**Background**
Builders of welding cells buy robot arms and set them between their own fixtures, control cabinets and welding sets. Their customers weld seat frames, brackets and steel boxes by MIG/MAG, in two or three shifts. They need a floor-mounted six-axis arc welding robot arm, delivered with its torch and wire feed, that reaches inside such frames.

**Goals**
- Reach 1,446 mm from the base axis to the wrist centre.
- Carry 6 kg, torch included, centred up to 100 mm ahead of the tool flange and 50 mm off its axis.
- Turn ±150° on the base, bend the wrist ±100° and turn the torch ±300°.
- Base, shoulder and elbow reach 130°/s; the wrist axes reach 160°/s.
- Repeat within ±0.1 mm.
- The last 400 mm behind the tool flange, cables included, passes an opening of 220 × 180 mm.
- Weld at 300 A, 60% duty.
- Change a wire spool without tools.
- Know its pose after a power cut.

**Constraints**
- Pedestals in use: four M16 on a 280 mm square, with two 10 mm dowels 190 mm apart, 140 mm ahead of the centre.
- Torches in use: six M4 on a 66 mm circle and a 4 mm pin.
- Spools: 15 kg, 270 × 100 mm, ISO 544 bore.
- Servo supply 220 V, three-phase; 0 to 45 °C; spatter.
- Motors and gears protected to IP40. Welding current must not pass through the arm.
- If the control fails, base, shoulder and elbow must still be stopped.
- At most 220 kg with feeder, torch and full spool.
- 400 a year, at a works cost of €9,000 or less without cabinet and welding set.
- We have milling, turning, gear cutting, sheet-metal, welding, cable and assembly shops. Suppliers offer castings of every kind, forgings, extrusions, mouldings, heat treatment, coatings, drives and electronics.

# The design

Axes are numbered J1 (base) to J6 (torch). Sizes are in mm.

## What each axis has to hold

**1. Links.** J2 stands 150 ahead of J1, the lower arm is 570, and the forearm 710 with an offset of 150. Stretched, that gives 150 + 570 + √(710² + 150²) = 1,446.

**2. Load cases.** I estimate 15 kg for the lower arm, 23 for the elbow, 6 for the feeder, 12 for the forearm and 3 for the wrist. With the arm level and the load 200 beyond J5, J2 holds (15 × 0.29 + 23 × 0.70 + 6 × 0.46 + 12 × 1.09 + 3 × 1.33 + 6 × 1.49) × 9.81 ≈ 480 N m. The others follow in the same way.

| Axis | Needs, N m | Motor × ratio, before losses | Drive rated / peak |
|---|---|---|---|
| J2 | 480 | 6.4 × 121 = 774 | 615 / 1,800 |
| J3 | 160 | 3.3 × 121 = 399 | 286 / 750 |
| J4 | 14 | 1.91 × 80 = 153 | 40 / 110 |
| J5 | 14 | 0.32 × 89 = 28 | 22 / 43 |
| J6 | 3 | 0.32 × 55 = 18 | 12 / 22 |

J1 only accelerates. About 65 kg m² at its rated 318 N m reaches full speed in half a second.

## Getting the torch cable into the frame

**3. The cable runs inside forearm and wrist.** Laid over the forearm, it would lie about 59 from the J5 axis: 49 to the top and 10 for half the cable. Bending 100° then takes 59 × 1.75 = 103 of spare length. Over a 400 span this stands up as a bow of √(3 × 400 × 103 / 8) ≈ 124, and the opening is only 180 high. So J4, J5's fork and J6 are open along the middle. Ahead of its rear flange, the forearm is 190 wide over its covers and less than 146 high.

**4. Wrist motors behind the wrist.** Two 100 W motors lie across the forearm's root and drive by belts in its cheeks. Concentric shafts through J4 would take up the cable's bore. J4's tube has a bore of 50 and holds a 32 torch tube. The 9 between them takes four 4 mm motor cables, which two combs hold 324 apart, so that J4 twists them over that length.

**5. J6 by gears, for cost.** A third hollow reducer like J4's would weigh 4.6 kg at the wrist and be the dearest way to turn 3 N m. Instead a 7:1 planetary gearbox, a belt, a mitre pair and a 14 to 70 spur pair give 7 × 22/14 × 70/14 = 55:1. The price is backlash, which shims and an eccentric sleeve set at assembly.

## Wire and current

**6. Feeder behind the elbow, spool on the turret.** The torch cable is then only 0.9 m long. A spool on the elbow would add 15.6 × 9.81 × 0.46 = 70 N m at J2 and leave little of its rated torque for moving. Wire crosses from spool to feeder in a stiff guide that hangs in a free bow.

**7. One-sided lower arm.** A fork would put a second cheek where the 158 wide feeder hood swings past. The arm lies on the right and bolts to the reducers' output faces.

**8. Copper.** 300 A at 60% is 300 × √0.6 = 232 A without end. Three 16 mm² leads carry it at 4.8 A/mm². The gas hose beside them is PTFE, since the leads may run at 105 °C.

**9. A dead arm.** A laminate insulator separates torch and flange. Inside the shock sensor only the rotary joint, the core and the neck's plug carry current; bushes keep its housing, the torch body and the neck nut dead.

## Joints that mustn't slip

**10. Reducers.** Cycloidal units drive J1 to J3 and strain wave units J4 and J5. Their own bearings take the tilting loads; J5 has a second bearing in the left cheek. J1's unit is hollow, so cables rise through a 56 bore rather than round the base. Its 82 to 22 gears bring 32.5:1 to 121:1.

**11. Hubs held by friction.** Nine M10 of class 12.9, at about 38 kN each on an 88 circle, hold 9 × 38,000 × 0.15 × 0.044 = 2,250 N m against J2's peak of 1,800. Under bare heads the aluminium would see 38,000 / 106 = 360 MPa; 20 mm washers bring it to about 175. That is still above the 165 or so at which sand-cast A356-T6 yields, and a fifth less clamp lets J2 slip at peak: settling has to be worked out, or a steel plate put under the heads. A steel ring centres each hub.

**12. Stops.** Pins in polyurethane sleeves end the travel of J1 to J4 just past their limits. J1 alone brings ½ × 65 × 2.6² = 220 J, at least 22 kN on average over a 10 thick sleeve; the peak on pins and castings has to be worked out.

## Weight and process at 400 a year

**13. Aluminium above the shoulder, iron below.** In iron, the elbow and forearm castings would gain about 18 and 15 kg and add (18 × 0.70 + 15 × 1.09) × 9.81 = 280 N m at J2, past its rating. The base and turret carry no such penalty, so they are grey and ductile iron.

**14. Sand casting.** The links are closed boxes with cable rooms. Sand cores form these, while a die's steel cores couldn't be drawn out, and patterns suit 400 a year. It asks for draft, about 3 of stock on machined faces, and bosses where screws go.

## Making
- Nine sand castings: base, turret, lower arm, elbow housing and its cover, forearm and two covers, wrist body. Reducer seats are bored.
- Laser-cut sheet, bent where needed: connector box, lids, feeder tray and hood, spool post, tension plates, guard.
- Turned: tubes, bushes, rings, flanges and torch parts. Gears and pinions are also hobbed and hardened.
- Spool hub and hand nut from acetal bar; clear spool cover vacuum-formed.
- Bought: six 220 V servo motors with brakes, reducers, belts, mitre gears, bearings, seals, wire feeder, gas valve, shock sensor, sockets and glands.

## Assembly and service
1. Press the cable tube into the base. Lower the turret on with its J1 reducer and screw it from below.
2. Fit the J1 motor, the J2 reducer and its motor, then the lower arm.
3. Build the elbow with its J3 and J4 drives on the bench and mount it.
4. Screw on the forearm; fit the wrist motors and the guard with its torch tube.
5. Set the wrist into the fork; close it with the J5 reducer, pinion shaft and trunnion.
6. Fit and tension the wrist belts. Draw the conduit's harness through the lower arm and join its plugs at both ends.
7. Mount feeder, spool holder and torch; zero the axes with gauge pins and close the covers.

In service, knob, cover and hand nut free the spool by hand. A hatch gives access to the encoder cells, and nipples grease J1 to J3.

## Check against the brief

| Target | Verdict |
|---|---|
| Reach | met, 1,446 |
| 6 kg at the given offsets | met on rated torque, table above |
| Travel | met: ±170°, ±120°, ±360° |
| Speed | met: 149°/s for J1 to J3; 229, 180 and 270°/s in the wrist |
| ±0.1 repeatability | to be tested |
| Opening 220 × 180 | met, 190 × less than 146 |
| 300 A, 60% | copper sized; heating to be tested |
| Spool without tools | met for the spool itself; threading new wire with the feeder's hood on is to be tested |
| Pose after a power cut | three cells back up the encoders; cell life to be tested |
| Pedestal, torch and spool fits | met: 18 holes on 280, 10 dowels 190 apart and 140 ahead; six M4 on 66, with the 4 pin's angle to be asked of the buyer; 50 hub for the 50.5 to 53 bore |
| 220 V supply | met: six 220 V motors |
| 0 to 45 °C, spatter, IP40 | to be tested; the hood's 9 wide slots exceed IP40's 1, so the feeder's motor and gears need a closed cover of their own |
| No current through the arm | insulated; to be tested |
| Stops | fitted; strength not shown yet, see 12; impact to be tested |
| 220 kg | met, 193 kg |
| 400 a year | patterns, sheet and bar work suit it |
| €9,000 | not costed; parts and shop hours must be summed before release; the J6 gears, sand castings and stock drives serve it |

Trade-offs I accept, unless marked open:
- J6 may have about 4 minutes of arc of play. At the tip, 59 off its axis, that is 0.07 when J6 reverses, about a third of the 0.2 wide band allowed.
- At the far end of J2 the conduit bends tighter than is advised for steady flexing, so it is a harness that can be replaced. Open: its loop must be widened, or its life in three shifts proven.
- J5 and J6 have no mechanical stops.
- J4's motor runs 2% over its rated speed at 229°/s.
- The wire guide's bow needs free room behind the robot, about 860 from the J1 axis as drawn. Open: the buyer has yet to confirm it.

design.py (build123d, millimetres) builds the pieces and their assembly, and ends with product, the parts list, where each made piece names the folder of its shop programs. Its other words: bodies: what moves as one, the first standing still; joins: how the copies of a body hold; joints: a tree, each at 0 in the pose drawn; holds_by: the pair that keeps a setting, or hand, or load; couples: gears, screws, belts and cables; cables: drawn only; order: each copy with the way it comes from, and how far; show: about six seconds of the product at work; stands: false if it is held, hung or bolted down; mounted: what a wall, door or bench holds; yearly: how many are made in a year; spec: the ratings, loads, sizes and flows of such a product; drives: what moves each axis; tools: tool points with their payload; harnesses: wires and cables with their ends, holds and runs, cut to length. Part 1 of 6:

FILE: design.py
"""Six-axis hollow-wrist arc welding robot: reach 1446 mm, payload 6 kg."""

from collections import namedtuple
from functools import cache
from math import acos, asin, atan2, cos, degrees, hypot, pi, radians, sin, sqrt, tan

from build123d import *


X, Y, Z = Vector(1, 0, 0), Vector(0, 1, 0), Vector(0, 0, 1)
RIGHT, LEFT = -Y, Y

# One side of a cast body: height from its parting, width and height of its rounded edge, draft, slope of its face.
Side = namedtuple("Side", "height edge_width edge_height draft slope", defaults=(0, 0, 1.5, 0))
# A machined feature: its mouths lie at `at` and look along `up`; `rise` is the stock cleared above them.
Cut = namedtuple("Cut", "kind up at d depth rise", defaults=(0, 0))
Motor = namedtuple("Motor", "frame corner length cap_d cap flange pilot spigot pcd screw shaft reach key sockets lid", defaults=((),))
Cycloid = namedtuple("Cycloid", "outer body carrier input back flange front out pcd screw out_pcd out_screw motor_gap")
Gear = namedtuple("Gear", "module teeth shift start end phase", defaults=(0,))
Belt = namedtuple("Belt", "driver driven length")
Bearing = namedtuple("Bearing", "bore outer width")
Clip = namedtuple("Clip", "bore height reach width screw")
Gland = namedtuple("Gland", "bore thread stub outer length")
# An end stop: a hardened pin, pressed so deep into its casting, in a polyurethane sleeve.
Stop = namedtuple("Stop", "pin depth sleeve height")


def facing(at, up):
    """The plane at a point that looks along `up`."""
    return Plane(at, x_dir=Y if abs(Vector(up).X) > 0.999 else X - Vector(up) * Vector(up).X, z_dir=up)


def spots(at, up, places):
    return [facing(at, up).from_local_coords(place) for place in places]


def polar(r, angle):
    return r * cos(radians(angle)), r * sin(radians(angle))


def circle_of(at, up, pcd, count, start=0):
    return spots(at, up, [polar(pcd / 2, start + 360 * k / count) for k in range(count)])


def threes_of(at, up, pcd):
    """Three groups of three, between the cranks of a cycloidal reducer."""
    return spots(at, up, [polar(pcd / 2, 120 * group + 30 * k) for group in range(3) for k in (-1, 0, 1)])


def grid_of(at, up, length, width):
    return spots(at, up, [(i * length / 2, j * width / 2) for i, j in ((-1, -1), (1, -1), (1, 1), (-1, 1))])


def comb_screws(at, reach):
    return [at + Vector(0, reach, side * COMB_PITCH / 2) for side in (-1, 1)]


def on_side(y, places):
    return [Vector(x, y, z) for x, z in places]


def corners(polygon, r=0, inset=0):
    """The chain of circles that rounds an anticlockwise polygon; a corner may name its own radius."""
    points, chain = [Vector(p[:2]) for p in polygon], []
    for corner, before, point, after in zip(polygon, points[-1:] + points, points, points[1:] + points[:1]):
        a, b = Z.cross(point - before).normalized(), Z.cross(after - point).normalized()
        signed = (corner[2] if len(corner) > 2 else r) * (1 if a.cross(b).Z > 0 else -1)
        centre = point + (a + b) * ((signed + inset) / (1 + a.dot(b)))
        chain.append((centre.X, centre.Y, signed))
    return chain


def face_groove(at, up, bore):
    """The groove of an O-ring round a bore."""
    return Cut("groove", up, [at], bore + FACE_RING_LAND, CORD_GROOVE[1])


def spanner_flats(across, z, length):
    return {f"flat {k}": Cut("window", up, [up * across / 2 + Z * z], (36, length), 0, 2) for k, up in enumerate((Y, -Y), 1)}


def stop_hole(at, up, stop, kind="ream"):
    return Cut(kind, up, [at], stop.pin - STOP_PRESS, stop.depth)


def belt_span(belt):
    """The centre distance at which a stock belt is taut."""
    free = belt.length - BELT_PITCH * (belt.driver + belt.driven) / 2
    return (free + sqrt(free**2 - 2 * (BELT_PITCH * (belt.driven - belt.driver) / pi) ** 2)) / 4


# ---- Axes and pose
SHOULDER_X, SHOULDER_Z, ARM_LENGTH, ELBOW_OFFSET, FOREARM_LENGTH, FLANGE_X = 150, 440, 570, 150, 710, 100
POSE = {"J1": 0, "J2": -29, "J3": -6, "J4": 0, "J5": 90, "J6": 0}
LIMITS = {"J1": (-170, 170), "J2": (-92, 153), "J3": (-100, 80), "J4": (-140, 140), "J5": (-120, 120), "J6": (-360, 360)}  # kept by the controller
FLOOR = Location()
ARM = Pos(SHOULDER_X, 0, SHOULDER_Z) * Rot(0, POSE["J2"], 0)
ELBOW = ARM * Pos(0, 0, ARM_LENGTH) * Rot(0, POSE["J3"], 0)
FORE = ELBOW * Pos(0, 0, ELBOW_OFFSET)
WRIST = FORE * Pos(FOREARM_LENGTH, 0, 0) * Rot(0, POSE["J5"], 0)

# ---- Shop standards
STOCK, LEAD_IN, WINDOW_R, LAND_R, BACKLASH, SEAT_PRESS, SEAT_PLAY = 3, 0.5, 4.5, 10.5, 0.04, 0.01, 0.01
PITCH = {3: 0.5, 4: 0.7, 5: 0.8, 6: 1, 8: 1.25, 10: 1.5, 12: 1.5, 16: 2, 20: 1.5, 25: 1.5, 32: 1.5}  # glands and inlets have fine threads
CLEARANCE, WIDE_M3, WIDE_M6 = {3: 3.4, 4: 4.5, 5: 5.5, 6: 6.6, 8: 9, 10: 11}, 3.6, 7.2
CAP_HEAD = {3: (5.5, 2.5), 4: (7, 3), 5: (8.5, 4), 6: (10, 5), 8: (13, 6), 10: (16, 8)}  # ISO 4762: head, key
CORD, CORD_GROOVE, FACE_RING_LAND = 2, (2.7, 1.6), 3  # O-rings are squeezed by a fifth
EDGE_BREAK = 0.3  # cut edges that a hand meets are broken so far; those left to mill or tumbler are drawn square
TUBE_PRESS, PIN_PRESS, STOP_PRESS, CLAMP_GAP, SHIM = 0.08, 0.02, 0.03, 0.2, 0.5
BELT_PITCH, BELT_WIDTH, BELT_BACK, BELT_CORD, GROOVE_D, GROOVE_DEPTH = 5, 9, 1.7, 0.57, 3.2, 2.1  # HTD 5M
PULLEY_WIDTH, PULLEY_LIP = 12, 1
WASHER = {8: (8.4, 16, 1.6), 10: (10.5, 20, 2), 12: (13, 24, 2.5)}  # ISO 7089: bore, outside, thickness
CLINCH_NUT, EARTH_NUT = [(5.4, -0.9, 0), (7.9, 0, 2)], [(6.4, -0.9, 0), (8.7, 0, 2)]
MAIN_STOP, J3_STOP, J4_STOP = Stop(20, 35, 40, 15), Stop(16, 20, 32, 15), Stop(8, 17, 12, 7)
ZERO_PIN, WRIST_ZERO_PIN = 6, 3  # an axis stands at zero when a gauge pin enters the reamed holes of both its links

# ---- Bought drives
MOTOR_130 = Motor(130, 165, 155, 96, 36, 14, 110, 6, 145, 8, 22, 55, 8, (105, 140))
MOTOR_80 = Motor(80, 104, 148, 62, 18, 8, 70, 3, 90, 6, 19, 35, 6, (100, 132), (24, 26, 3))
MOTOR_60 = Motor(60, 80, 120, 52, 14, 8, 50, 3, 70, 4, 14, 30, 5, (70, 100))
MOTOR_40 = Motor(40, 52, 84, 36, 16, 5, 30, 2.5, 45, 3, 8, 25, 0, (50, 68))
SOCKET_HEIGHT, SHAFT_FLAT = 10, 0.5
KEY_RISE, KEYWAY_RISE = {3: 1.2, 5: 2, 6: 2.5, 8: 2.5}, {3: 1.4, 5: 2.3, 6: 2.8, 8: 2.8}  # DIN 6885, by the key's width
J2_REDUCER = Cycloid(189, 160, 136, 38, 24, 16, 36, 50, 174, 8, 88, 10, 42)
J3_REDUCER = Cycloid(136, 113, 94, 30, 20, 12, 28, 40, 124, 5, 66, 8, 40)
REGISTER, REGISTER_DEPTH = 42, 4  # the ground recess in the output face of these two
RATIO = {"J1": 32.5, "J2": 121, "J3": 121, "J4": 50, "J5": 80, "J6": 7}

# ---- J1
J1_SEAT_Z, J1_FLANGE_Z, TURRET_Z, J1_TOP_Z = 100, 141, 165, 175
J1_OUTER, J1_BODY, J1_CARRIER, J1_BORE, J1_HUB, J1_SPIGOT = 222, 190, 160, 66, 100, 74
J1_CASE_PCD, J1_CARRIER_PCD, J1_GEAR_PCD = 206, 128, 87
J1_GEAR, J1_PINION = Gear(2, 82, 0, 0, 16), Gear(2, 22, 0, 0, 18, 0.5)
J1_GEAR_Z, J1_GEAR_WEB, J1_GEAR_RECESS, J1_PINION_HUB, J1_PINION_LENGTH, J1_PINION_SCREW_Z = 184, 8, 140, 36, 38, 28
J1_MOTOR_AT = Vector(0, J1_GEAR.module * (J1_GEAR.teeth + J1_PINION.teeth) / 2, 228)
J1_TUBE_D, J1_TUBE_BORE, J1_TUBE_COLLAR, J1_TUBE_Z = 62, 56, 69, (84, 224)
J1_SEAL, J1_SEAL_Z = Bearing(62, 80, 8), 211
# Grease enters above the reducer, and leaves by a gallery under it and a drilling through the deck
J1_GALLERY, J1_COLLAR_Z, J1_DRAIN_R, J1_DRAIN_Z, J1_DRAIN_WAY = (97, 2), J1_SEAT_Z - 5, 43, 92, Vector(polar(1, 60))

# ---- Base
FOOT, FOOT_HEIGHT, FOOT_CORNER, FOOT_WAIST, FOOT_NOTCH, FOOT_RELIEF = 330, 28, 10, 95, 7, (110, 8)
ANCHOR_SQUARE, ANCHOR_D, BASE_PARTING = 280, 18, 10
BASE_R, BASE_HEIGHT, BASE_WALL, DECK_Z = 143, 162, 10, 84
TUNNEL_WIDTH, TUNNEL_TOP, COLLAR_WIDTH, COLLAR_X, SPIGOT_X = 232, 158, 252, (-198, -172), -214
BOX_X, BOX_WIDTH, BOX_Z, BOX_SHEET = -297, 246, (4, 158), 2
BOX_MID, BOX_END = sum(BOX_Z) / 2, COLLAR_X[0] - 0.5
J1_BUFFER_AT, TRUNK_POSTS, EARTH_AT = Vector(-180, 0, BASE_HEIGHT), [Vector(-106, y, 62) for y in (34, -34)], Vector(-80, 68, 62)
J1_ZERO_AT, EYEBOLTS = Vector(-117, 92, BASE_HEIGHT), (216, 292)
TUNNEL_PAD_AT, TUNNEL_PAD_R = Vector(-140, -90, BASE_HEIGHT), 20  # it stays inside the tunnel's wall, so that the pattern draws
COLLAR_RIB = (-188, -180, 3)
BOTTOM_PLATE, BOTTOM_PLATE_Z, BOTTOM_PLATE_PCD = 294, 9, 281  # the cable loops of J1 lie on it
J1_DRAIN_AT, J1_DRAIN_STEP = J1_DRAIN_WAY * BASE_R + Z * J1_DRAIN_Z, 54
BOX_SCREWS = {side: on_side(side * (BOX_WIDTH / 2 - BOX_SHEET), [(SPIGOT_X + 7, BOX_MID + dz) for dz in (-50, 50)]) for side in (-1, 1)}
BASE_CUTS = {
    "foot": Cut("flat", -Z, [Vector()], (FOOT + 12, FOOT + 12), 0, STOCK),
    "carrier screw seats": Cut("round", -Z, [Z * DECK_Z], J1_CARRIER_PCD + 24, 0, STOCK),
    "plate seat": Cut("round", -Z, [Vector()], BOTTOM_PLATE + 2, BOTTOM_PLATE_Z),
    "plate threads": Cut("tap through", -Z, circle_of(Z * BOTTOM_PLATE_Z, Z, BOTTOM_PLATE_PCD, 4, 45), 4, 10),
    "post seats": Cut("round", -Z, [*TRUNK_POSTS, EARTH_AT], 28, 0, STOCK),
    "band threads": Cut("tap", -Z, TRUNK_POSTS, 4, 10),
    "earth thread": Cut("tap", -Z, [EARTH_AT], 5, 13),
    "rim": Cut("round", Z, [Z * BASE_HEIGHT], 2 * BASE_R + 4, 0, STOCK),
    "carrier seat": Cut("seat", Z, [Z * (J1_SEAT_Z + 6)], J1_CARRIER, 6),
    "grease gallery": Cut("round", Z, [Z * J1_SEAT_Z], *J1_GALLERY),
    "tube collar": Cut("round", Z, [Z * J1_SEAT_Z], J1_TUBE_COLLAR + 1, J1_SEAT_Z - J1_COLLAR_Z),
    "carrier groove": face_groove(Z * J1_SEAT_Z, Z, J1_GALLERY[0]),
    "tube seat": Cut("seat", Z, [Z * J1_COLLAR_Z], J1_TUBE_D, 13),
    "J1 drain well": Cut("drill", Z, [J1_DRAIN_WAY * J1_DRAIN_R + Z * J1_SEAT_Z], 8, J1_SEAT_Z - J1_DRAIN_Z + 2),
    "J1 drain thread": Cut("tap", J1_DRAIN_WAY, [J1_DRAIN_AT], 8, 11),
    "J1 drain": Cut("drill", J1_DRAIN_WAY, [J1_DRAIN_AT], 6.8, J1_DRAIN_STEP),
    "J1 drain end": Cut("drill", J1_DRAIN_WAY, [J1_DRAIN_AT - J1_DRAIN_WAY * J1_DRAIN_STEP], 6, BASE_R - J1_DRAIN_STEP - J1_DRAIN_R),
    "carrier screws": Cut("drill", Z, threes_of(Z * J1_SEAT_Z, Z, J1_CARRIER_PCD), 11, 18),
    "anchor seats": Cut("round", Z, grid_of(Z * (FOOT_HEIGHT - 2), Z, ANCHOR_SQUARE, ANCHOR_SQUARE), 38, 0, 2),
    "anchors": Cut("drill", -Z, grid_of(Vector(), Z, ANCHOR_SQUARE, ANCHOR_SQUARE), ANCHOR_D, FOOT_HEIGHT + 1),
    "dowels": Cut("ream", -Z, [Vector(ANCHOR_SQUARE / 2, y, 0) for y in (-95, 95)], 10, 14),
    "eyebolt threads": Cut("tap", Z, grid_of(Z * FOOT_HEIGHT, Z, *EYEBOLTS), 10, 19),  # for four DIN 580 M10 while it is lifted
    "buffer seat": Cut("round", Z, [J1_BUFFER_AT], MAIN_STOP.sleeve + 12, 0, STOCK),
    "stop pin": stop_hole(J1_BUFFER_AT, Z, MAIN_STOP),
    "zero seat": Cut("round", Z, [J1_ZERO_AT], 30, 0, STOCK),
    "J1 zero hole": Cut("ream", Z, [J1_ZERO_AT], ZERO_PIN, 9),
    "spigot end": Cut("flat", -X, [Vector(SPIGOT_X, 0, BOX_MID)], (COLLAR_WIDTH + 12, TUNNEL_TOP + 12), 0, STOCK + 3),
    "spigot sides": Cut("flat", -X, [Vector(SPIGOT_X, s * (BOX_WIDTH / 2 - BOX_SHEET + 11), BOX_MID) for s in (-1, 1)], (22, 190), COLLAR_X[0] - SPIGOT_X),
    "spigot edges": Cut("flat", -X, [Vector(SPIGOT_X, 0, z) for z in (BOX_Z[0] + BOX_SHEET - 10.5, BOX_Z[1] - BOX_SHEET + 10.5)], (280, 22), COLLAR_X[0] - SPIGOT_X),
    "right box threads": Cut("tap through", RIGHT, BOX_SCREWS[-1], 5, 18),
    "rating plate threads": Cut("tap through", RIGHT, on_side(-TUNNEL_WIDTH / 2, [(-120, z) for z in (42, 86, 130)]), 4, 13),
    "drain holes": Cut("drill", X, [Vector(BASE_R + 1, y, 38) for y in (-22, 22)], 6, 16),
    "left box threads": Cut("tap through", LEFT, BOX_SCREWS[1], 5, 18),
}

# ---- Turret. An outline is a chain of circles (x, z, radius); a negative radius is hollow.
TURRET_DRUM = [(0, 155), (156, 155), (156, 178, 4), (147, 184, 4), (141, 214, 22), (110, 232), (0, 232)]
GEAR_ROOM_R, GEAR_ROOM_Z = 91, 210
RIM_CHANNEL, RIM_CHANNEL_Z, RIM_SOLID = (114, 133), 203, 70  # the rim is cored out from below, but for so many degrees under the J1 motor
BOX_WEB_R = 134  # the rim rises square into the floor of the cable box
J2_SEAT_Y, COLUMN_Y, SHOULDER_R = -20, 50, 101
J2_SEAT = Vector(SHOULDER_X, J2_SEAT_Y, SHOULDER_Z)
J2_MOTOR_AT = J2_SEAT + LEFT * J2_REDUCER.motor_gap
COLUMN = [(SHOULDER_X, SHOULDER_Z, SHOULDER_R), (48, 186, 14), (135, 176, 14), (360, 195, -210)]
COLUMN_FLUTE = corners([(139, 214), (215, 214), (265, 356), (208, 356), (144, 284, 150)], 10)
BUTTRESS = {
    180: [(148, -12), (139, 42), (110, 94), (48, 70), (24, -132), (120, -88)],
    235: [(150, -12), (143, 42), (104, 76), (48, 60), (24, -100), (114, -76)],
    290: [(163, -12), (156, 42), (110, 60), (48, 52), (24, -84), (112, -68)],
    345: [(190, -12), (182, 38), (122, 46), (48, 42), (24, -78), (116, -64)],
}
BUTTRESS_SIDE, BUTTRESS_ROOM = [(0, 170), (230, 170), (230, 344), (90, 344), (0, 314)], [(20, 233), (126, 233), (126, 322), (70, 322), (20, 306)]
COLUMN_ROOM = [(58, 290), (122, 290), (122, 334), (88, 352), (60, 388)]
CABLE_BOX = [(-140, 224), (57, 224), (39, 327), (1, 346), (-68, 332), (-105, 311), (-140, 303)]
CABLE_BOX_Y, CABLE_BOX_WALL, COVER_SHEET = (-147, 46), 7, 3
CABLE_BOX_SCREWS = [(-133, 231), (48, 231), (32, 322), (-66, 325), (-133, 297)]
REAR_BOX, REAR_BOX_Y = [(-208, 196), (-110, 196), (-110, 296), (-190, 296), (-208, 284)], -104
HOSE_GLAND_AT, GLAND_PLATE, GLAND_PLATE_HOLES = Vector(-178, REAR_BOX_Y, 241), (54, 68), (40, 54)
CONDUIT_SEAT, MOTOR_GLAND_AT = Vector(54, -117, 279), Vector(-62, CABLE_BOX_Y[1] - 2, 292)
TIE_BAR_AT, TIE_BAR = Vector(-112, -48, 286), 10  # the leads are tied to its stub behind their plugs
ZERO_BLOCK, ZERO_BLOCK_AT, ZERO_BLOCK_PITCH = (64, 20, 10), Vector(0, -157, 189), 30
ZERO_BLOCK_SCREWS = [ZERO_BLOCK_AT + X * side * ZERO_BLOCK_PITCH / 2 for side in (-1, 1)]
J1_LUG, J1_LUG_PLAN = [(130, 166), (182, 166), (182, 183), (130, 183)], [(128, -25), (184, -4.6), (184, 4.6), (128, 25)]
J2_MARK, J2_ZERO_R = [(128, 530), (172, 530), (166, 558), (134, 558)], 109
# The buffer on the arm meets an anvil of the turret half a degree past each limit of J2. Corners: from J2 along the anvil's face, and behind it
J2_STOP_R, J2_STOP_LEAD, J2_STOP_Y, OVERRUN = 138, 8, -42, 0.5
ANVIL, ANVIL_GUSSET = [(114, 0), (152, 0), (152, 30), (114, 48)], [(90, 0), (153, 0), (153, 32), (90, 66)]
ANVIL_ANGLES = {side: limit + J2_STOP_LEAD + side * (OVERRUN + degrees(asin(MAIN_STOP.sleeve / 2 / J2_STOP_R))) for side, limit in zip((-1, 1), LIMITS["J2"])}
POST_FOOT_AT, POST_WIDTH, POST_FOOT_HOLES = Vector(-76, 94, J1_MOTOR_AT.Z), 64, (34, 22)
J1_PLUG_AT, J2_PLUG_AT = Vector(0, 146, 200), J2_MOTOR_AT + Z * 73
TURRET_CUTS = {
    "underside": Cut("round", -Z, [Z * TURRET_Z], 344, 0, 8),
    "J1 seat": Cut("seat", -Z, [Z * TURRET_Z], J1_BODY + 0.1, J1_TOP_Z - TURRET_Z + 2),
    "seal seat": Cut("seat", -Z, [Z * GEAR_ROOM_Z], J1_SEAL.outer, J1_SEAL_Z + J1_SEAL.width - GEAR_ROOM_Z),
    "cable way": Cut("round", -Z, [Z * (J1_SEAL_Z + J1_SEAL.width)], J1_TUBE_D + 6, 14),
    "J1 threads": Cut("tap", -Z, circle_of(Z * TURRET_Z, Z, J1_CASE_PCD, 8, 22.5), 8, 18),
    "J1 zero hole": Cut("ream", -Z, [Vector(J1_ZERO_AT.X, J1_ZERO_AT.Y, TURRET_Z)], ZERO_PIN, 28),
    "fixture holes": Cut("drill", -Z, [Vector(100, 112, TURRET_Z), Vector(-60, 138, TURRET_Z), Vector(-128, 78, TURRET_Z)], 6.6, 36),
    "J1 motor face": Cut("round", Z, [J1_MOTOR_AT], MOTOR_80.corner + 4, 0, 8),
    "post pad": Cut("flat", Z, [POST_FOOT_AT + Y * 17], (POST_WIDTH + 22, 98), 0, 8),
    "J1 motor seat": Cut("seat", Z, [J1_MOTOR_AT], MOTOR_80.pilot, 5),
    "J1 motor groove": face_groove(J1_MOTOR_AT, Z, MOTOR_80.pilot),
    "pinion room": Cut("round", Z, [J1_MOTOR_AT - Z * 5], 52, 42),
    "J1 motor threads": Cut("tap", Z, circle_of(J1_MOTOR_AT, Z, MOTOR_80.pcd, 4, 45), 6, 13.5),
    "post threads": Cut("tap", Z, grid_of(POST_FOOT_AT, Z, *POST_FOOT_HOLES), 8, 14),
    "J2 face": Cut("round", RIGHT, [J2_SEAT], 2 * SHOULDER_R + 4, 0, STOCK + 1),
    "J2 seat": Cut("seat", RIGHT, [J2_SEAT], J2_REDUCER.body, J2_REDUCER.back + 3),
    "J2 threads": Cut("tap", RIGHT, circle_of(J2_SEAT, RIGHT, J2_REDUCER.pcd, 16, 11.25), 8, 16),
    "J2 zero hole": Cut("ream", RIGHT, [J2_SEAT + Vector(0, -STOCK, J2_ZERO_R)], ZERO_PIN, 29),
    "cover land": Cut("flat", RIGHT, [Vector(-41, CABLE_BOX_Y[0], 285)], (210, 134), 0, STOCK),
    "cover threads": Cut("tap", RIGHT, on_side(CABLE_BOX_Y[0], CABLE_BOX_SCREWS), 4, 9),
    "plate land": Cut("flat", RIGHT, [HOSE_GLAND_AT - X * 5], (GLAND_PLATE[0] + 16, GLAND_PLATE[1] + 60), 0, STOCK),
    "hose way": Cut("round", RIGHT, [HOSE_GLAND_AT], 34, 18),
    "plate threads": Cut("tap", RIGHT, grid_of(HOSE_GLAND_AT, RIGHT, *GLAND_PLATE_HOLES), 4, 8),
    "zero block land": Cut("flat", RIGHT, [ZERO_BLOCK_AT], (80, 36), 0, STOCK),
    "zero block threads": Cut("tap", RIGHT, ZERO_BLOCK_SCREWS, 5, 10),
    "J2 motor face": Cut("round", LEFT, [J2_MOTOR_AT], MOTOR_130.corner + 5, 0, STOCK),
    "J2 motor seat": Cut("seat", LEFT, [J2_MOTOR_AT], MOTOR_130.pilot, 16),
    "J2 motor groove": face_groove(J2_MOTOR_AT, LEFT, MOTOR_130.pilot),
    "J2 motor threads": Cut("tap through", LEFT, circle_of(J2_MOTOR_AT, LEFT, MOTOR_130.pcd, 4, 45), 8, 15),
    "J2 grease port": Cut("tap through", LEFT, [J2_PLUG_AT], 8, 15),
    "J1 grease seat": Cut("round", LEFT, [J1_PLUG_AT], 22, 0, 2),
    "J1 grease port": Cut("tap through", LEFT, [J1_PLUG_AT], 8, 18),
    "motor gland seat": Cut("round", LEFT, [MOTOR_GLAND_AT], 38, 0, 2),
    "motor gland thread": Cut("tap through", LEFT, [MOTOR_GLAND_AT], 25, 8),
    "conduit seat": Cut("round", X, [CONDUIT_SEAT], 50, 0, 10),
    "conduit thread": Cut("tap through", X, [CONDUIT_SEAT], 32, 18),
}

# ---- Lower arm: z runs from J2 to J3. Two more numbers say how far a circle shrinks and shifts as the edge rounds off.
ARM_OUTLINE = [(0, 0, 89, 0.25, 0), (497, 330, -480, -6, -7), (0, ARM_LENGTH, 65, 0.25, 0), (-963, 280, -900, 0.3, 0)]
ARM_PARTING, ARM_OUTER, ARM_INNER, ARM_WALL = -72, Side(72, 36, 48, 1.5, -2.7), Side(14, 10, 9, 1.5, 1.6), 8
ARM_BEVELS = [[(-139, 125), (-110, -95), (-160, -95), (-160, 125)], [(-123, 455), (-160, 455), (-160, 640), (-97, 640)]]
LOWER_POCKET, UPPER_POCKET = [(0, 0, 75), (4, 108, 10), (-46, 108, 10)], [(0, ARM_LENGTH, 53), (-46, 472, 9), (-4, 472, 9)]
LOWER_FLOOR, UPPER_FLOOR, LOWER_FACE, UPPER_FACE = -88, -68, -58, -40
J3_SEAT = RIGHT * 8
LOWER_SEAT, UPPER_SEAT = Vector(0, J2_SEAT_Y - J2_REDUCER.out, 0), Vector(0, J3_SEAT.Y - J3_REDUCER.out, ARM_LENGTH)
BAND_SEATS = [Vector(-44, -137, 192), Vector(-39, -131, 310), Vector(-29, -125, 441)]
CONDUIT_CLIP_SEATS = [Vector(6, LOWER_FLOOR, 96), Vector(1, UPPER_FLOOR, 490)]
# The buffer on the arm meets a lug of the elbow housing just past each limit of J3
J3_STOP_R, J3_STOP_LEAD, J3_LUG_R = 92, 8, 15
J2_BUFFER_AT = on_side(J2_STOP_Y, [polar(J2_STOP_R, 90 - J2_STOP_LEAD)])[0]
J3_BUFFER_AT = Z * ARM_LENGTH + on_side(UPPER_FACE, [polar(J3_STOP_R, J3_STOP_LEAD - 90)])[0]
J3_LUG_ANGLE = 2 * degrees(asin((J3_LUG_R + J3_STOP.sleeve / 2) / (2 * J3_STOP_R)))
J3_LUGS = [polar(J3_STOP_R, limit + side * (OVERRUN + J3_LUG_ANGLE) + J3_STOP_LEAD - 90) for limit, side in zip(LIMITS["J3"], (-1, 1))]
J3_ZERO = (-18, -86)
# Each hub is centred by a ring in a bored register, and driven by the friction of nine screws of class 12.9
# Grease enters beside the motor and leaves by the plug in the hub's middle
HUB_FLOORS, HUB_RECESS = [Y * LOWER_FLOOR, Vector(0, UPPER_FLOOR, ARM_LENGTH)], (44, 2)
ARM_CUTS = {
    "lower hub face": Cut("round", LEFT, [Y * LOWER_FACE], 182, 0, STOCK),
    "upper hub face": Cut("round", LEFT, [Vector(0, UPPER_FACE, ARM_LENGTH)], 134, 0, STOCK),
    "J2 seat": Cut("round", LEFT, [Y * LOWER_FACE], J2_REDUCER.carrier + 0.5, LOWER_FACE - LOWER_SEAT.Y),
    "J3 seat": Cut("round", LEFT, [Vector(0, UPPER_FACE, ARM_LENGTH)], J3_REDUCER.carrier + 0.5, UPPER_FACE - UPPER_SEAT.Y),
    "J2 register": Cut("seat", LEFT, [LOWER_SEAT], REGISTER, REGISTER_DEPTH),
    "J3 register": Cut("seat", LEFT, [UPPER_SEAT], REGISTER, REGISTER_DEPTH),
    "J2 hub groove": face_groove(LOWER_SEAT, LEFT, REGISTER),
    "J3 hub groove": face_groove(UPPER_SEAT, LEFT, REGISTER),
    "J2 buffer seat": Cut("round", LEFT, [J2_BUFFER_AT], MAIN_STOP.sleeve + 6, 0, STOCK),
    "J3 buffer seat": Cut("round", LEFT, [J3_BUFFER_AT], J3_STOP.sleeve + 6, 0, STOCK),
    "J2 stop pin": stop_hole(J2_BUFFER_AT, LEFT, MAIN_STOP, "jig ream"),
    "J3 stop pin": stop_hole(J3_BUFFER_AT, LEFT, J3_STOP, "jig ream"),
    "J2 zero hole": Cut("ream", LEFT, [Vector(0, LOWER_FACE + 4, J2_ZERO_R)], ZERO_PIN, 12),
    "J3 zero hole": Cut("ream", LEFT, [Z * ARM_LENGTH + on_side(UPPER_FACE - 4, [J3_ZERO])[0]], ZERO_PIN, 12),
    "J2 screws": Cut("drill", LEFT, threes_of(LOWER_SEAT, RIGHT, J2_REDUCER.out_pcd), 11, 22),
    "J3 screws": Cut("drill", LEFT, threes_of(UPPER_SEAT, RIGHT, J3_REDUCER.out_pcd), 9, 24),
    "J2 screw seats": Cut("round", RIGHT, [Y * LOWER_FLOOR], J2_REDUCER.out_pcd + 26, 0, 2),
    "hub recess": Cut("round", RIGHT, HUB_FLOORS, *HUB_RECESS),
    "hub drains": Cut("tap through", RIGHT, [at + LEFT * HUB_RECESS[1] for at in HUB_FLOORS], 8, 18),
    "J3 screw seats": Cut("round", RIGHT, [Vector(0, UPPER_FLOOR, ARM_LENGTH)], J3_REDUCER.out_pcd + 20, 0, 2),
    "clip seats": Cut("window", RIGHT, [at - X * 13 for at in CONDUIT_CLIP_SEATS], (44, 20), 0, 2),
    "clip threads": Cut("tap", RIGHT, CONDUIT_CLIP_SEATS, 5, 11.5),
    "band seats": Cut("round", RIGHT, BAND_SEATS, 20, 0, STOCK),
    "band threads": Cut("tap through", RIGHT, BAND_SEATS, 4, 14),
    "spare band thread": Cut("tap through", RIGHT, [Vector(-22, -138, 134)], 4, 12, 2),
}

# ---- Elbow housing: x runs along the forearm from J3
J4_AXIS = Z * ELBOW_OFFSET
NECK, NECK_Y = [(0, 0, 77), (52, 30, 90), (166, 84, 20), (118, 110, 20), (70, 78, -22)], (-8, 68)
NECK_POCKET = [(84, -6, 22), (142, 52, 12), (98, 40, 12)]
J3_COLLAR_R, J3_COLLAR_Y = 73, -17
J3_MOTOR_AT = J3_SEAT + LEFT * J3_REDUCER.motor_gap
BARREL_R, BARREL_X, LID_X = 88, (94, 260), 88
ELBOW_BOX, ELBOW_BOX_R, ELBOW_BOX_Y = [(95, 100), (222, 100), (222, 232), (95, 232)], 24, -88
ELBOW_COVER = Side(27, 13, 16, 6)
ELBOW_COVER_SCREWS = [(106, 111), (211, 111), (211, 221), (106, 221)]
ELBOW_JOWL, ELBOW_CHIN = [(104, 94), (128, 58), (206, 56), (194, 116), (104, 116)], [(150, 30), (186, 30), (206, 52), (206, 90), (150, 90)]
J4_BELT, J4_MOTOR_RISE, J4_PLATE, J4_PLATE_HOLES, PLATE_SHEET = Belt(30, 48, 440), 12, (62, 92), (32, 74), 4
J4_MOTOR_AT = Vector(160, sqrt(belt_span(J4_BELT) ** 2 - J4_MOTOR_RISE**2), ELBOW_OFFSET + J4_MOTOR_RISE)
J4_PLATE_AT = J4_MOTOR_AT - X * PLATE_SHEET
J4_OUTER, J4_BODY, J4_OUTPUT, J4_INPUT, J4_BORE, J4_CASE_PCD, J4_OUT_PCD = 160, 134, 120, 66, 56, 148, 70
J4_INPUT_X, J4_BACK_X, J4_SEAT_X, J4_FLANGE_X, J4_OUT_X = 170, 192, 234, 249, 265
J4_PULLEY_X, J4_PULLEY_END, J4_PULLEY_HUB, J4_TUBE_D, THROUGH_BORE, J4_TUBE_X = 131, 188, 79, 54, 50, (126, 282)
J4_STOP_SLEEVE, J4_STOP_ANGLE, J4_STOP_SCREWS = (9, 5), 75, (7, 9)  # the buffer meets two raised screws of the case
J4_LUG_Y, LEAD_BRIDGE_AT, LEAD_BRIDGE = -BARREL_R - 4, Vector(119, 66, 172), 10  # the bridge keeps the leads off the belt
PLUG_BRIDGE_AT, PLUG_TIES, TIE_STUB = Vector(121, -54, ELBOW_OFFSET), {"upper tie": 39, "lower tie": -37}, (8, 0, 24)  # the conduit's leads are tied to its stubs behind their plugs
# Two combs hold the four cables of the wrist motors midway between the torch tube and the J4 tube, and J4 twists the length between them
LEAD_D, LEAD_R, LEAD_ANGLES, COMB_SHEET, COMB_STEM, COMB_PITCH, ELBOW_COMB_X = 4, 20.5, (-27, -9, 9, 27), 5, 15, 7, 116
LID_BUSH, LID_BUSH_FLANGE, LID_BUSH_PCD = (38, 11), (62, 3), 50
LID = [(0, ELBOW_OFFSET, 70), (J4_MOTOR_AT.Y, J4_MOTOR_AT.Z, 46)]
LID_SCREWS = [Vector(LID_X, y + polar(r - 6, a)[0], z + polar(r - 6, a)[1]) for (y, z, r), angles in zip(LID, ((80, 150, 220), (-60, 60))) for a in angles]
STAND_AT, STAND, STAND_HOLES = Vector(-39, 30, 77), (64, 50, 45), (36, 28)
ELBOW_GLAND_AT = Vector(110, J4_MOTOR_AT.Y + 42, J4_MOTOR_AT.Z)
J3_PLUG_AT = J3_MOTOR_AT - X * 48
ELBOW_CUTS = {
    "J3 face": Cut("round", RIGHT, [J3_SEAT], J3_REDUCER.outer + 1, 0, J3_SEAT.Y - J3_COLLAR_Y),
    "J3 seat": Cut("seat", RIGHT, [J3_SEAT], J3_REDUCER.body, J3_REDUCER.back + 3),
    "J3 threads": Cut("tap", RIGHT, circle_of(J3_SEAT, RIGHT, J3_REDUCER.pcd, 16, 11.25), 5, 15),
    "cover land": Cut("flat", RIGHT, [Vector(158, ELBOW_BOX_Y, 166)], (140, 146), 0, STOCK),
    "cover threads": Cut("tap", RIGHT, on_side(ELBOW_BOX_Y, ELBOW_COVER_SCREWS), 4, 10),
    "J3 zero hole": Cut("ream", RIGHT, on_side(NECK_Y[0], [J3_ZERO]), ZERO_PIN, 18),
    "J4 zero hole": Cut("ream", RIGHT, [Vector(BARREL_X[1] - 12, J4_LUG_Y, ELBOW_OFFSET)], ZERO_PIN, 6),  # a gauge with two pins bridges the seam
    "J3 motor face": Cut("round", LEFT, [J3_MOTOR_AT], MOTOR_80.corner + 6, 0, STOCK),
    "J3 motor seat": Cut("seat", LEFT, [J3_MOTOR_AT], MOTOR_80.pilot, 18),
    "J3 motor groove": face_groove(J3_MOTOR_AT, LEFT, MOTOR_80.pilot),
    "J3 motor threads": Cut("tap through", LEFT, circle_of(J3_MOTOR_AT, LEFT, MOTOR_80.pcd, 4, 45), 6, 17),
    "J3 grease port": Cut("tap through", LEFT, [J3_PLUG_AT], 8, 17),
    "gland seat": Cut("round", LEFT, [ELBOW_GLAND_AT], 37, 0, 8),
    "gland thread": Cut("tap through", LEFT, [ELBOW_GLAND_AT], 25, 12),
    "stand pad": Cut("flat", Z, [STAND_AT], (STAND[0] + 24, STAND[1] + 30), 0, STOCK + 2),
    "stand threads": Cut("tap", Z, grid_of(STAND_AT, Z, *STAND_HOLES), 6, 14),
    "barrel face": Cut("round", X, [J4_AXIS + X * BARREL_X[1]], 2 * BARREL_R + 14, 0, STOCK + 2),
    "flange room": Cut("round", X, [J4_AXIS + X * BARREL_X[1]], J4_OUTER + 2, BARREL_X[1] - J4_SEAT_X),
    "J4 seat": Cut("seat", X, [J4_AXIS + X * J4_SEAT_X], J4_BODY, 46),
    "J4 threads": Cut("tap", X, circle_of(J4_AXIS + X * J4_SEAT_X, X, J4_CASE_PCD, 12, 15), 5, 12),
    "plate land": Cut("flat", X, [J4_PLATE_AT + Y * 12], (J4_PLATE[0] + 26, J4_PLATE[1] + 40), 0, STOCK + 2),
    "pulley way": Cut("round", X, [J4_PLATE_AT], 56, 10),
    "plate threads": Cut("tap", X, grid_of(J4_PLATE_AT, X, *J4_PLATE_HOLES), 4, 10),
    "screw tip reliefs": Cut("drill", X, circle_of(J4_PLATE_AT, X, MOTOR_60.pcd, 4, 45), 10, 1.5),
    "lid land": Cut("flat", -X, [Vector(LID_X, 48, ELBOW_OFFSET + 13)], (256, 170), 0, 6),
    "lid threads": Cut("tap", -X, LID_SCREWS, 4, 9),
    "comb land": Cut("window", -X, [Vector(ELBOW_COMB_X, LEAD_BRIDGE_AT.Y, ELBOW_OFFSET)], (20, COMB_STEM + 3), 0, STOCK),
    "comb threads": Cut("tap through", -X, comb_screws(J4_AXIS + X * ELBOW_COMB_X, LEAD_BRIDGE_AT.Y), 3, 8),
}

# ---- Forearm: x runs along J4
FORE_OUTLINE = corners([(298, -47, 18), (424, -46, 60), (474, -16, 70), (610, -14, 190), (704, -58, 60), (760, -44, 36), (764, 42, 44), (500, 76, 1500), (298, 88, 18)])
FORE_HALF, FORE_DRAFT, FORE_WALL, BELT_FLOOR = 72, {-1: 1.5, 1: 3.5}, 5, 62
FORE_FLANGE_X, FORE_ROOM_X, SLOT_HALF, FORK_Y, FORK_X = 262, 284, 42, (-55, 60), 632
FORE_FLANGE = [(0, 250), (BARREL_R, 250), (BARREL_R, 272, 3), (49, 287, 8), (46, 306), (0, 306)]
FORE_ROOM = [(318, -26, 13), (420, -26, 13), (440, 57, 13), (318, 67, 13)]
FORE_SLOT = [(440, -60, 28), (790, -60, 28), (790, 72, 28), (576, 72, 28), (536, 68, -5), (440, 41, 28)]
CHEEK_POCKET = [(490, 30, 24), (604, 22, 20)]
COVER_SIDE = {-1: Side(26, 9, 12, 10), 1: Side(20, 7, 9, 6)}
COVER_WALL, COVER_SEAT, COVER_STOCK, BOSS_R = 4, 8, 2, 6
COVER_SCREWS = {
    -1: [(305, -15), (369, -39), (496, -8), (628, -16), (743, -38), (748, 24), (631, 52), (506, 67), (380, 76), (305, 48)],
    1: [(308, -15), (380, -36), (520, -5), (748, -28), (744, 25), (600, 53), (460, 68), (318, 77)],
}
J5_AXIS = X * FOREARM_LENGTH
J5_BELT, J6_BELT, J5_MOTOR_Z, J6_MOTOR_Z, PULLEY_Y = Belt(18, 20, 690), Belt(14, 22, 825), 44, 46, 74
J5_MOTOR_AT = Vector(FOREARM_LENGTH - sqrt(belt_span(J5_BELT) ** 2 - J5_MOTOR_Z**2), -BELT_FLOOR, J5_MOTOR_Z)
J6_GEARBOX_AT = Vector(FOREARM_LENGTH - sqrt(belt_span(J6_BELT) ** 2 - J6_MOTOR_Z**2), BELT_FLOOR, J6_MOTOR_Z)
WRIST_PLATE, WRIST_PLATE_HOLES, WRIST_PLATE_SHIFT, MOTOR_WINDOW, GEARBOX_LENGTH = (86, 42), (70, 24), 6, (58, 43), 36
TAKE_UP, J5_ZERO = 5, (36, -19)
J5_PLATE_AT, J6_PLATE_AT = J5_MOTOR_AT - X * WRIST_PLATE_SHIFT, J6_GEARBOX_AT + X * WRIST_PLATE_SHIFT
J5_OUTER, J5_BODY, J5_OUTPUT, J5_CASE_PCD, J5_OUT_PCD, J5_FLANGE, J5_SHAFT = 79, 62, 50, 71, 24, 6, 10
J5_SEAT_Y, J5_OUT_Y = -63, -42
J5_BEARING, FORE_ROOM_HALF = Bearing(50, 65, 7), 53
# A slanting guard shuts the motor room off from the arc. Its tube takes the torch cable through J4, apart from the motors' leads
GUARD_AT, GUARD_UP, GUARD, GUARD_SHEET = X * 466, (X - Z).normalized(), (-58, 84, 41, 15), 2
GUARD_SCREWS, GUARD_FRAME, GUARD_WINDOW = [(s, y) for s in (-43, 65) for y in (-33, 33)], 12, (-36, 36, -31, 50, 14)
TORCH_TUBE, TORCH_TUBE_WALL, TORCH_TUBE_X, TUBE_BUSH = 32, 1.5, (80, 505), (38, 10, 8)
FORE_COMB_X, FORE_COMB_REACH = 440, 30
FORE_CUTS = {
    "right land": Cut("flat", RIGHT, [Vector(534, -FORE_HALF, 17)], (476, 150), 0, STOCK),
    "right cover threads": Cut("tap", RIGHT, on_side(-FORE_HALF, COVER_SCREWS[-1]), 4, 10),
    "J5 face": Cut("round", RIGHT, [J5_AXIS + Y * J5_SEAT_Y], J5_OUTER + 2, 0, FORE_HALF + J5_SEAT_Y),
    "J5 plate land": Cut("window", RIGHT, [J5_PLATE_AT], (WRIST_PLATE[0] + TAKE_UP, WRIST_PLATE[1] + 2), 0, FORE_HALF - BELT_FLOOR),
    "J5 window": Cut("window", RIGHT, [J5_PLATE_AT], MOTOR_WINDOW, 22),
    "J6 tail window": Cut("window", RIGHT, [Vector(J6_GEARBOX_AT.X, -BELT_FLOOR, J6_MOTOR_Z)], (46, MOTOR_WINDOW[1]), 16, 2),
    "J5 plate threads": Cut("tap through", RIGHT, grid_of(J5_PLATE_AT, RIGHT, *WRIST_PLATE_HOLES), 4, 21),
    "J5 threads": Cut("tap through", RIGHT, circle_of(J5_AXIS + Y * J5_SEAT_Y, RIGHT, J5_CASE_PCD, 8, 22.5), 3, 9),
    "comb threads": Cut("tap through", X, comb_screws(X * FORE_COMB_X, FORE_COMB_REACH), 3, 10),
    "guard threads": Cut("tap through", GUARD_UP, spots(GUARD_AT, GUARD_UP, GUARD_SCREWS), 4, GUARD_FRAME),
    "left land": Cut("flat", LEFT, [Vector(534, FORE_HALF, 17)], (476, 150), 0, STOCK),
    "drain hole": Cut("drill", LEFT, [Vector(566, SLOT_HALF + 7, 12)], 5, 9),
    "left cover threads": Cut("tap", LEFT, on_side(FORE_HALF, COVER_SCREWS[1]), 4, 10),
    "bearing seat": Cut("seat", LEFT, [J5_AXIS + Y * 69], J5_BEARING.outer + 2 * SEAT_PLAY, 10),  # the ring slides in, and is bonded where the J5 reducer puts it
    "J5 seat": Cut("seat", RIGHT, [J5_AXIS + Y * J5_SEAT_Y], J5_BODY, 9),
    "J6 plate land": Cut("window", LEFT, [J6_PLATE_AT], (WRIST_PLATE[0] + TAKE_UP, WRIST_PLATE[1] + 2), 0, FORE_HALF - BELT_FLOOR),
    "J6 window": Cut("window", LEFT, [J6_PLATE_AT], MOTOR_WINDOW, 16),
    "J6 socket notch": Cut("window", LEFT, [J6_GEARBOX_AT - Z * 24], (24, 16), 16, STOCK),
    "J6 plate threads": Cut("tap through", LEFT, grid_of(J6_PLATE_AT, LEFT, *WRIST_PLATE_HOLES), 4, 12),
    "flange face": Cut("round", -X, [X * FORE_FLANGE_X], 2 * BARREL_R + 14, 0, 6),
    "J4 seat": Cut("seat", -X, [X * FORE_FLANGE_X], J4_OUTPUT, J4_OUT_X - FORE_FLANGE_X),
    "tube seat": Cut("seat", -X, [X * J4_OUT_X], J4_TUBE_D, FORE_ROOM_X + STOCK - J4_OUT_X + 1),
    "stop pin": stop_hole(circle_of(X * FORE_FLANGE_X, X, J4_CASE_PCD, 1, J4_STOP_ANGLE)[0], -X, J4_STOP),
    "J4 screw seats": Cut("round", X, [X * FORE_ROOM_X], J4_OUT_PCD + 12, 0, STOCK),
    "J4 zero hole": Cut("ream", RIGHT, [Vector(FORE_FLANGE_X + 6, J4_LUG_Y, 0)], ZERO_PIN, 6),
    "J5 zero hole": Cut("ream", LEFT, [J5_AXIS + on_side(69, [J5_ZERO])[0]], WRIST_ZERO_PIN, 11),
    "J4 screws": Cut("drill", -X, circle_of(X * J4_OUT_X, X, J4_OUT_PCD, 8, 22.5), 6.6, FORE_ROOM_X - J4_OUT_X + 1),
}

# ---- Wrist: x runs from J5 along J6
WRIST_R, WRIST_X, WRIST_EARS, EAR_GAP, EAR_Y = 53, (42, 90), [(0, 0, 27), (52, 0, 27)], (-28, 19), 58
J6_GEAR, J6_PINION = Gear(1, 70, -0.3, 53, 63, 0.5), Gear(1, 14, 0.3, 52, 64)
# The pinion's bearings sit in an eccentric sleeve. Two screws on its flat turn it until the lapped teeth have 0.01 of play, and lock it
MESH_SET, ECCENTRIC, SLEEVE_FLAT, SLEEVE_SCREW_X, SLEEVE_SCREW_PITCH = 0.1, 0.5, 12.5, 32, 8
PINION_Y = J6_GEAR.module * (J6_GEAR.teeth + J6_PINION.teeth) / 2 - MESH_SET
PINION_AXIS, SLEEVE_AXIS = Y * PINION_Y, Vector(0, PINION_Y, ECCENTRIC)
# A shim behind each shaft's bearing sets the mitre gears to 0.03 of play
MITRE_MODULE, MITRE_TEETH, MITRE_FACE, MITRE_TIP, MITRE_HUB, MITRE_BACK, MITRE_PIN_Z, MITRE_PIN = 1.25, 20, 6, 26, 20, 21, 17.5, (3, 18)
J6_BEARING, J6_SEAL, SHAFT_BEARING = Bearing(70, 86, 8), Bearing(55, 63, 5), Bearing(10, 22, 6)
J6_SEAL_X, SLEEVE_END, EAR_END_X, EAR_BORE, J5_SCREW_Y = 46, 44.5, -23, 28, -30
PINION_BEARING_X, CROSS_BEARING_Y = (MITRE_BACK, SLEEVE_END - SHAFT_BEARING.width), (21.5, PINION_Y + MITRE_BACK)
TRUNNION_SPIGOT, CUP_D, CUP_Y, RETAINER_PCD, ARRESTING_PIN = 34, 32, (20, CROSS_BEARING_Y[0] + SHAFT_BEARING.width), 94, (4, 24)
TRUNNION_HOLES = [polar(20.5, angle) for angle in (65, 115, 245, 295)]
WRIST_PAD, WRIST_PAD_WIDTH, J6_PORT_X = (50, 86, WRIST_R + 1.5), 18, 72  # the pad carries the grease inlet of the J6 gears
WRIST_FACE = X * (WRIST_X[1] - CLAMP_GAP)  # retainer and flange bear on the rings of the J6 bearing

WRIST_CUTS = {
    "barrel face": Cut("round", X, [WRIST_FACE], 2 * WRIST_R + 6, 0, STOCK + 2),
    "bearing seat": Cut("seat", X, [WRIST_FACE], J6_BEARING.outer, J6_BEARING.width - CLAMP_GAP),
    "retainer threads": Cut("tap", X, circle_of(WRIST_FACE, X, RETAINER_PCD, 6, 30), 3, 9),
    "gear room": Cut("round", X, [X * (WRIST_X[1] - J6_BEARING.width)], 80, WRIST_X[1] - J6_BEARING.width - J6_SEAL_X - J6_SEAL.width),
    "seal seat": Cut("seat", X, [X * (J6_SEAL_X + J6_SEAL.width)], J6_SEAL.outer, J6_SEAL.width),
    "cable way": Cut("round", X, [X * J6_SEAL_X], THROUGH_BORE, 6),
    "grease inlet": Cut("tap through", Z, [Vector(J6_PORT_X, 0, WRIST_PAD[2])], 6, 15),
    "grease drain": Cut("tap through", -Z, [Vector(J6_PORT_X, 0, -WRIST_R)], 6, 13),
    "ear end": Cut("round", -X, [Vector(EAR_END_X, PINION_Y, 0)], 44, 0, 4),
    "sleeve seat": Cut("seat", -X, [SLEEVE_AXIS + X * EAR_END_X], EAR_BORE, SLEEVE_END + SHIM - EAR_END_X),
    "pinion room": Cut("round", -X, [PINION_AXIS + X * (SLEEVE_END + SHIM)], 17.5, 21),
    "J5 screw land": Cut("flat", -X, [Vector(18, J5_SCREW_Y + 11, 0)], (22, 84), 0, 46),
    "sleeve screws": Cut("tap through", Z, [Vector(SLEEVE_SCREW_X, PINION_Y + side * SLEEVE_SCREW_PITCH / 2, WRIST_EARS[0][2]) for side in (-1, 1)], 4, 13),
    "left ear face": Cut("flat", LEFT, [Vector(26, EAR_Y, 0)], (116, 64), 0, STOCK),
    "trunnion seat": Cut("seat", LEFT, [Y * EAR_Y], TRUNNION_SPIGOT, EAR_Y - CUP_Y[1]),
    "cup seat": Cut("seat", LEFT, [Y * CUP_Y[1]], CUP_D, CUP_Y[1] - CUP_Y[0]),
    "driver way": Cut("round", LEFT, [Y * CUP_Y[0]], CUP_D - 1.5, 3),
    "trunnion threads": Cut("tap", LEFT, spots(Y * EAR_Y, LEFT, TRUNNION_HOLES), 4, 12),
    "J5 zero hole": Cut("ream", LEFT, on_side(EAR_Y, [J5_ZERO]), WRIST_ZERO_PIN, 5),
    "arresting pin": Cut("ream", RIGHT, [Vector(30, J5_OUT_Y - 2, 0)], ARRESTING_PIN[0] - PIN_PRESS, ARRESTING_PIN[1]),
    "right ear face": Cut("round", RIGHT, [Y * (J5_OUT_Y - 2)], J5_BODY + 6, 0, STOCK),
    "J5 seat": Cut("seat", RIGHT, [Y * (J5_OUT_Y - 2)], J5_OUTPUT, 2),
    "J5 screws": Cut("drill", RIGHT, circle_of(Y * J5_OUT_Y, RIGHT, J5_OUT_PCD, 6, 30), CLEARANCE[5], 15),
}
COLLAR_D, PULLEY_KEY = 12, (3, 10)
PINION_SHAFT_X, CROSS_SHAFT_Y, TRUNNION_Y, TRUNNION_COLLAR, TRUNNION_GRIP = 10, (CROSS_BEARING_Y[0], PULLEY_Y + PULLEY_WIDTH), (55.5, 73), 54, 9.5
TRUNNION_CUTS = {
    "counterbores": Cut("round", Z, spots(Z * TRUNNION_Y[1], Z, TRUNNION_HOLES), 8, TRUNNION_Y[1] - EAR_Y - TRUNNION_GRIP),
    "screws": Cut("drill", Z, spots(Z * (EAR_Y + TRUNNION_GRIP), Z, TRUNNION_HOLES), CLEARANCE[4], TRUNNION_GRIP + 1),
}
SPINDLE_X, SPINDLE_NECK, SPINDLE_SHOULDER_X, FLANGE_D, FLANGE_PCD = (J6_SEAL_X + 1, 88), 66, 77, 76, 60
SPINDLE_END = SPINDLE_X[1] - CLAMP_GAP
SPINDLE_CUTS = {"threads": Cut("tap", Z, circle_of(Z * SPINDLE_END, Z, FLANGE_PCD, 6, 30), 4, 10)}
RETAINER_D, RETAINER_X, J6_ZERO_X, J6_ZERO_WAY = 102, 98, 95, Vector(polar(1, 135))
RETAINER_CUTS = {
    "counterbores": Cut("round", Z, circle_of(Z * RETAINER_X, Z, RETAINER_PCD, 6, 30), 6, 3.5),
    "screws": Cut("drill", Z, circle_of(Z * (RETAINER_X - 3.5), Z, RETAINER_PCD, 6, 30), CLEARANCE[3], 6),
    "J6 zero hole": Cut("ream", J6_ZERO_WAY, [J6_ZERO_WAY * RETAINER_D / 2 + Z * J6_ZERO_X], WRIST_ZERO_PIN, 14),
}
TOOL_PCD, TOOL_PIN = 66, (4, 10)  # hollow-wrist torch face: six M4 and a pin round the 50 bore
TOOL_PIN_AT = circle_of(Z * FLANGE_X, Z, TOOL_PCD, 1, 14)
FLANGE_CUTS = {
    "counterbores": Cut("round", Z, circle_of(Z * FLANGE_X, Z, FLANGE_PCD, 6, 30), 8, 4.5),
    "screws": Cut("drill", Z, circle_of(Z * (FLANGE_X - 4.5), Z, FLANGE_PCD, 6, 30), CLEARANCE[4], 9),
    "tool threads": Cut("tap", Z, circle_of(Z * FLANGE_X, Z, TOOL_PCD, 6), 4, 7.5),
    "pin hole": Cut("ream", Z, TOOL_PIN_AT, TOOL_PIN[0] - PIN_PRESS, 6),
    "J6 zero hole": Cut("ream", J6_ZERO_WAY, [J6_ZERO_WAY * FLANGE_D / 2 + Z * J6_ZERO_X], WRIST_ZERO_PIN, 14),
}

# ---- Torch: distances from J5
INSULATOR_D, SENSOR_X, SENSOR_PCD, SENSOR_FLANGE, TORCH_SOCKET_X = 100, 131, 78, 12, 123
SENSOR = [(24.9, 128), (24.9, SENSOR_X), (45, SENSOR_X), (45, 146), (43, 147), (43, 150), (46, 151), (46, 162), (44, 163), (44, 166),
          (46, 167), (46, 184), (33, 195), (30, 196), (30, 202), (32, 203), (32, 215), (30, 217)]
SENSOR_SETTERS = (Vector(polar(1, 118)), 141, 157)  # two sunk screws set its tripping force
INSULATOR_CUTS = {
    "counterbores": Cut("round", Z, circle_of(Z * SENSOR_X, Z, TOOL_PCD, 6), 8, 21),
    "screws": Cut("drill", Z, circle_of(Z * (SENSOR_X - 21), Z, TOOL_PCD, 6), CLEARANCE[4], 11),
    "sensor threads": Cut("tap", Z, circle_of(Z * SENSOR_X, Z, SENSOR_PCD, 3, 30), 5, 15),
    "flutes": Cut("round", Z, circle_of(Z * SENSOR_X, Z, INSULATOR_D + 4, 6), 10, 14),
    "pin hole": Cut("drill", -Z, TOOL_PIN_AT, TOOL_PIN[0] + 0.2, 5),
}
# The current stays inside: swivel, core, plug and neck carry it, and bushes keep the sensor's housing, the torch body and the nut dead
SWIVEL_D, SWIVEL_END, CORE_D, CORE_END, SENSOR_BUSH = 28, 150, 24, 200, ((38, 128, 156), (30, 156, 200))
PLUG_D, PLUG_NOSE, PLUG_X, PLUG_RING_X, NECK_KEY, NECK_BUSH_END = 20, 14, (184, 250), 190, 5, 258  # the keyed plug seats on the core's face
TORCH_X, TORCH_THREAD, TORCH_D, TORCH_FLATS, TORCH_PORT_X = (203, 217, 231, 273), 36, (50, 34), 46, 226
NECK_NUT, NUT_THREAD, NUT_FLATS = (30, 274, 281), 26, 27
NECK_D, NECK_WALL, NECK_SKIN, NECK_START, NECK_CORNER, NECK_BEND, NECK_R, NECK_END = 16, 4, 1, 232, 323, 18, 120, 92
NOZZLE, NECK_WAY = WRIST * Pos(NECK_CORNER, 0, 0) * Rot(0, NECK_BEND, 0), on_side(0, [polar(1, -NECK_BEND)])[0]
NECK_COLLAR, DIFFUSER_X, DIFFUSER_D, DIFFUSER_THREAD, DIFFUSER_FLATS, TIP = (22, 78), (NECK_END, 121, 134, 156), (19, 10), 12, 17, (8, 8, 34)
NOZZLE_THREAD, NOZZLE_D, NOZZLE_BORE, NOZZLE_START, NOZZLE_END = 16, (19, 18), 15, 124, 193
NECK_CUTS = {"diffuser thread": Cut("tap", NECK_WAY, [X * NECK_CORNER + NECK_WAY * NECK_END], DIFFUSER_THREAD, 15)}
LINER, LINER_PLAY, LINER_SCREW_X = (4, 1.6), 0.5, 114.5  # a set screw bends it against the diffuser's bore; it is drawn shifted from end to end
TORCH_BODY_CUTS = spanner_flats(TORCH_FLATS, TORCH_PORT_X + 3, 32) | {"port": Cut("tap through", Y, [Vector(0, TORCH_FLATS / 2, TORCH_PORT_X)], 4, 11)}
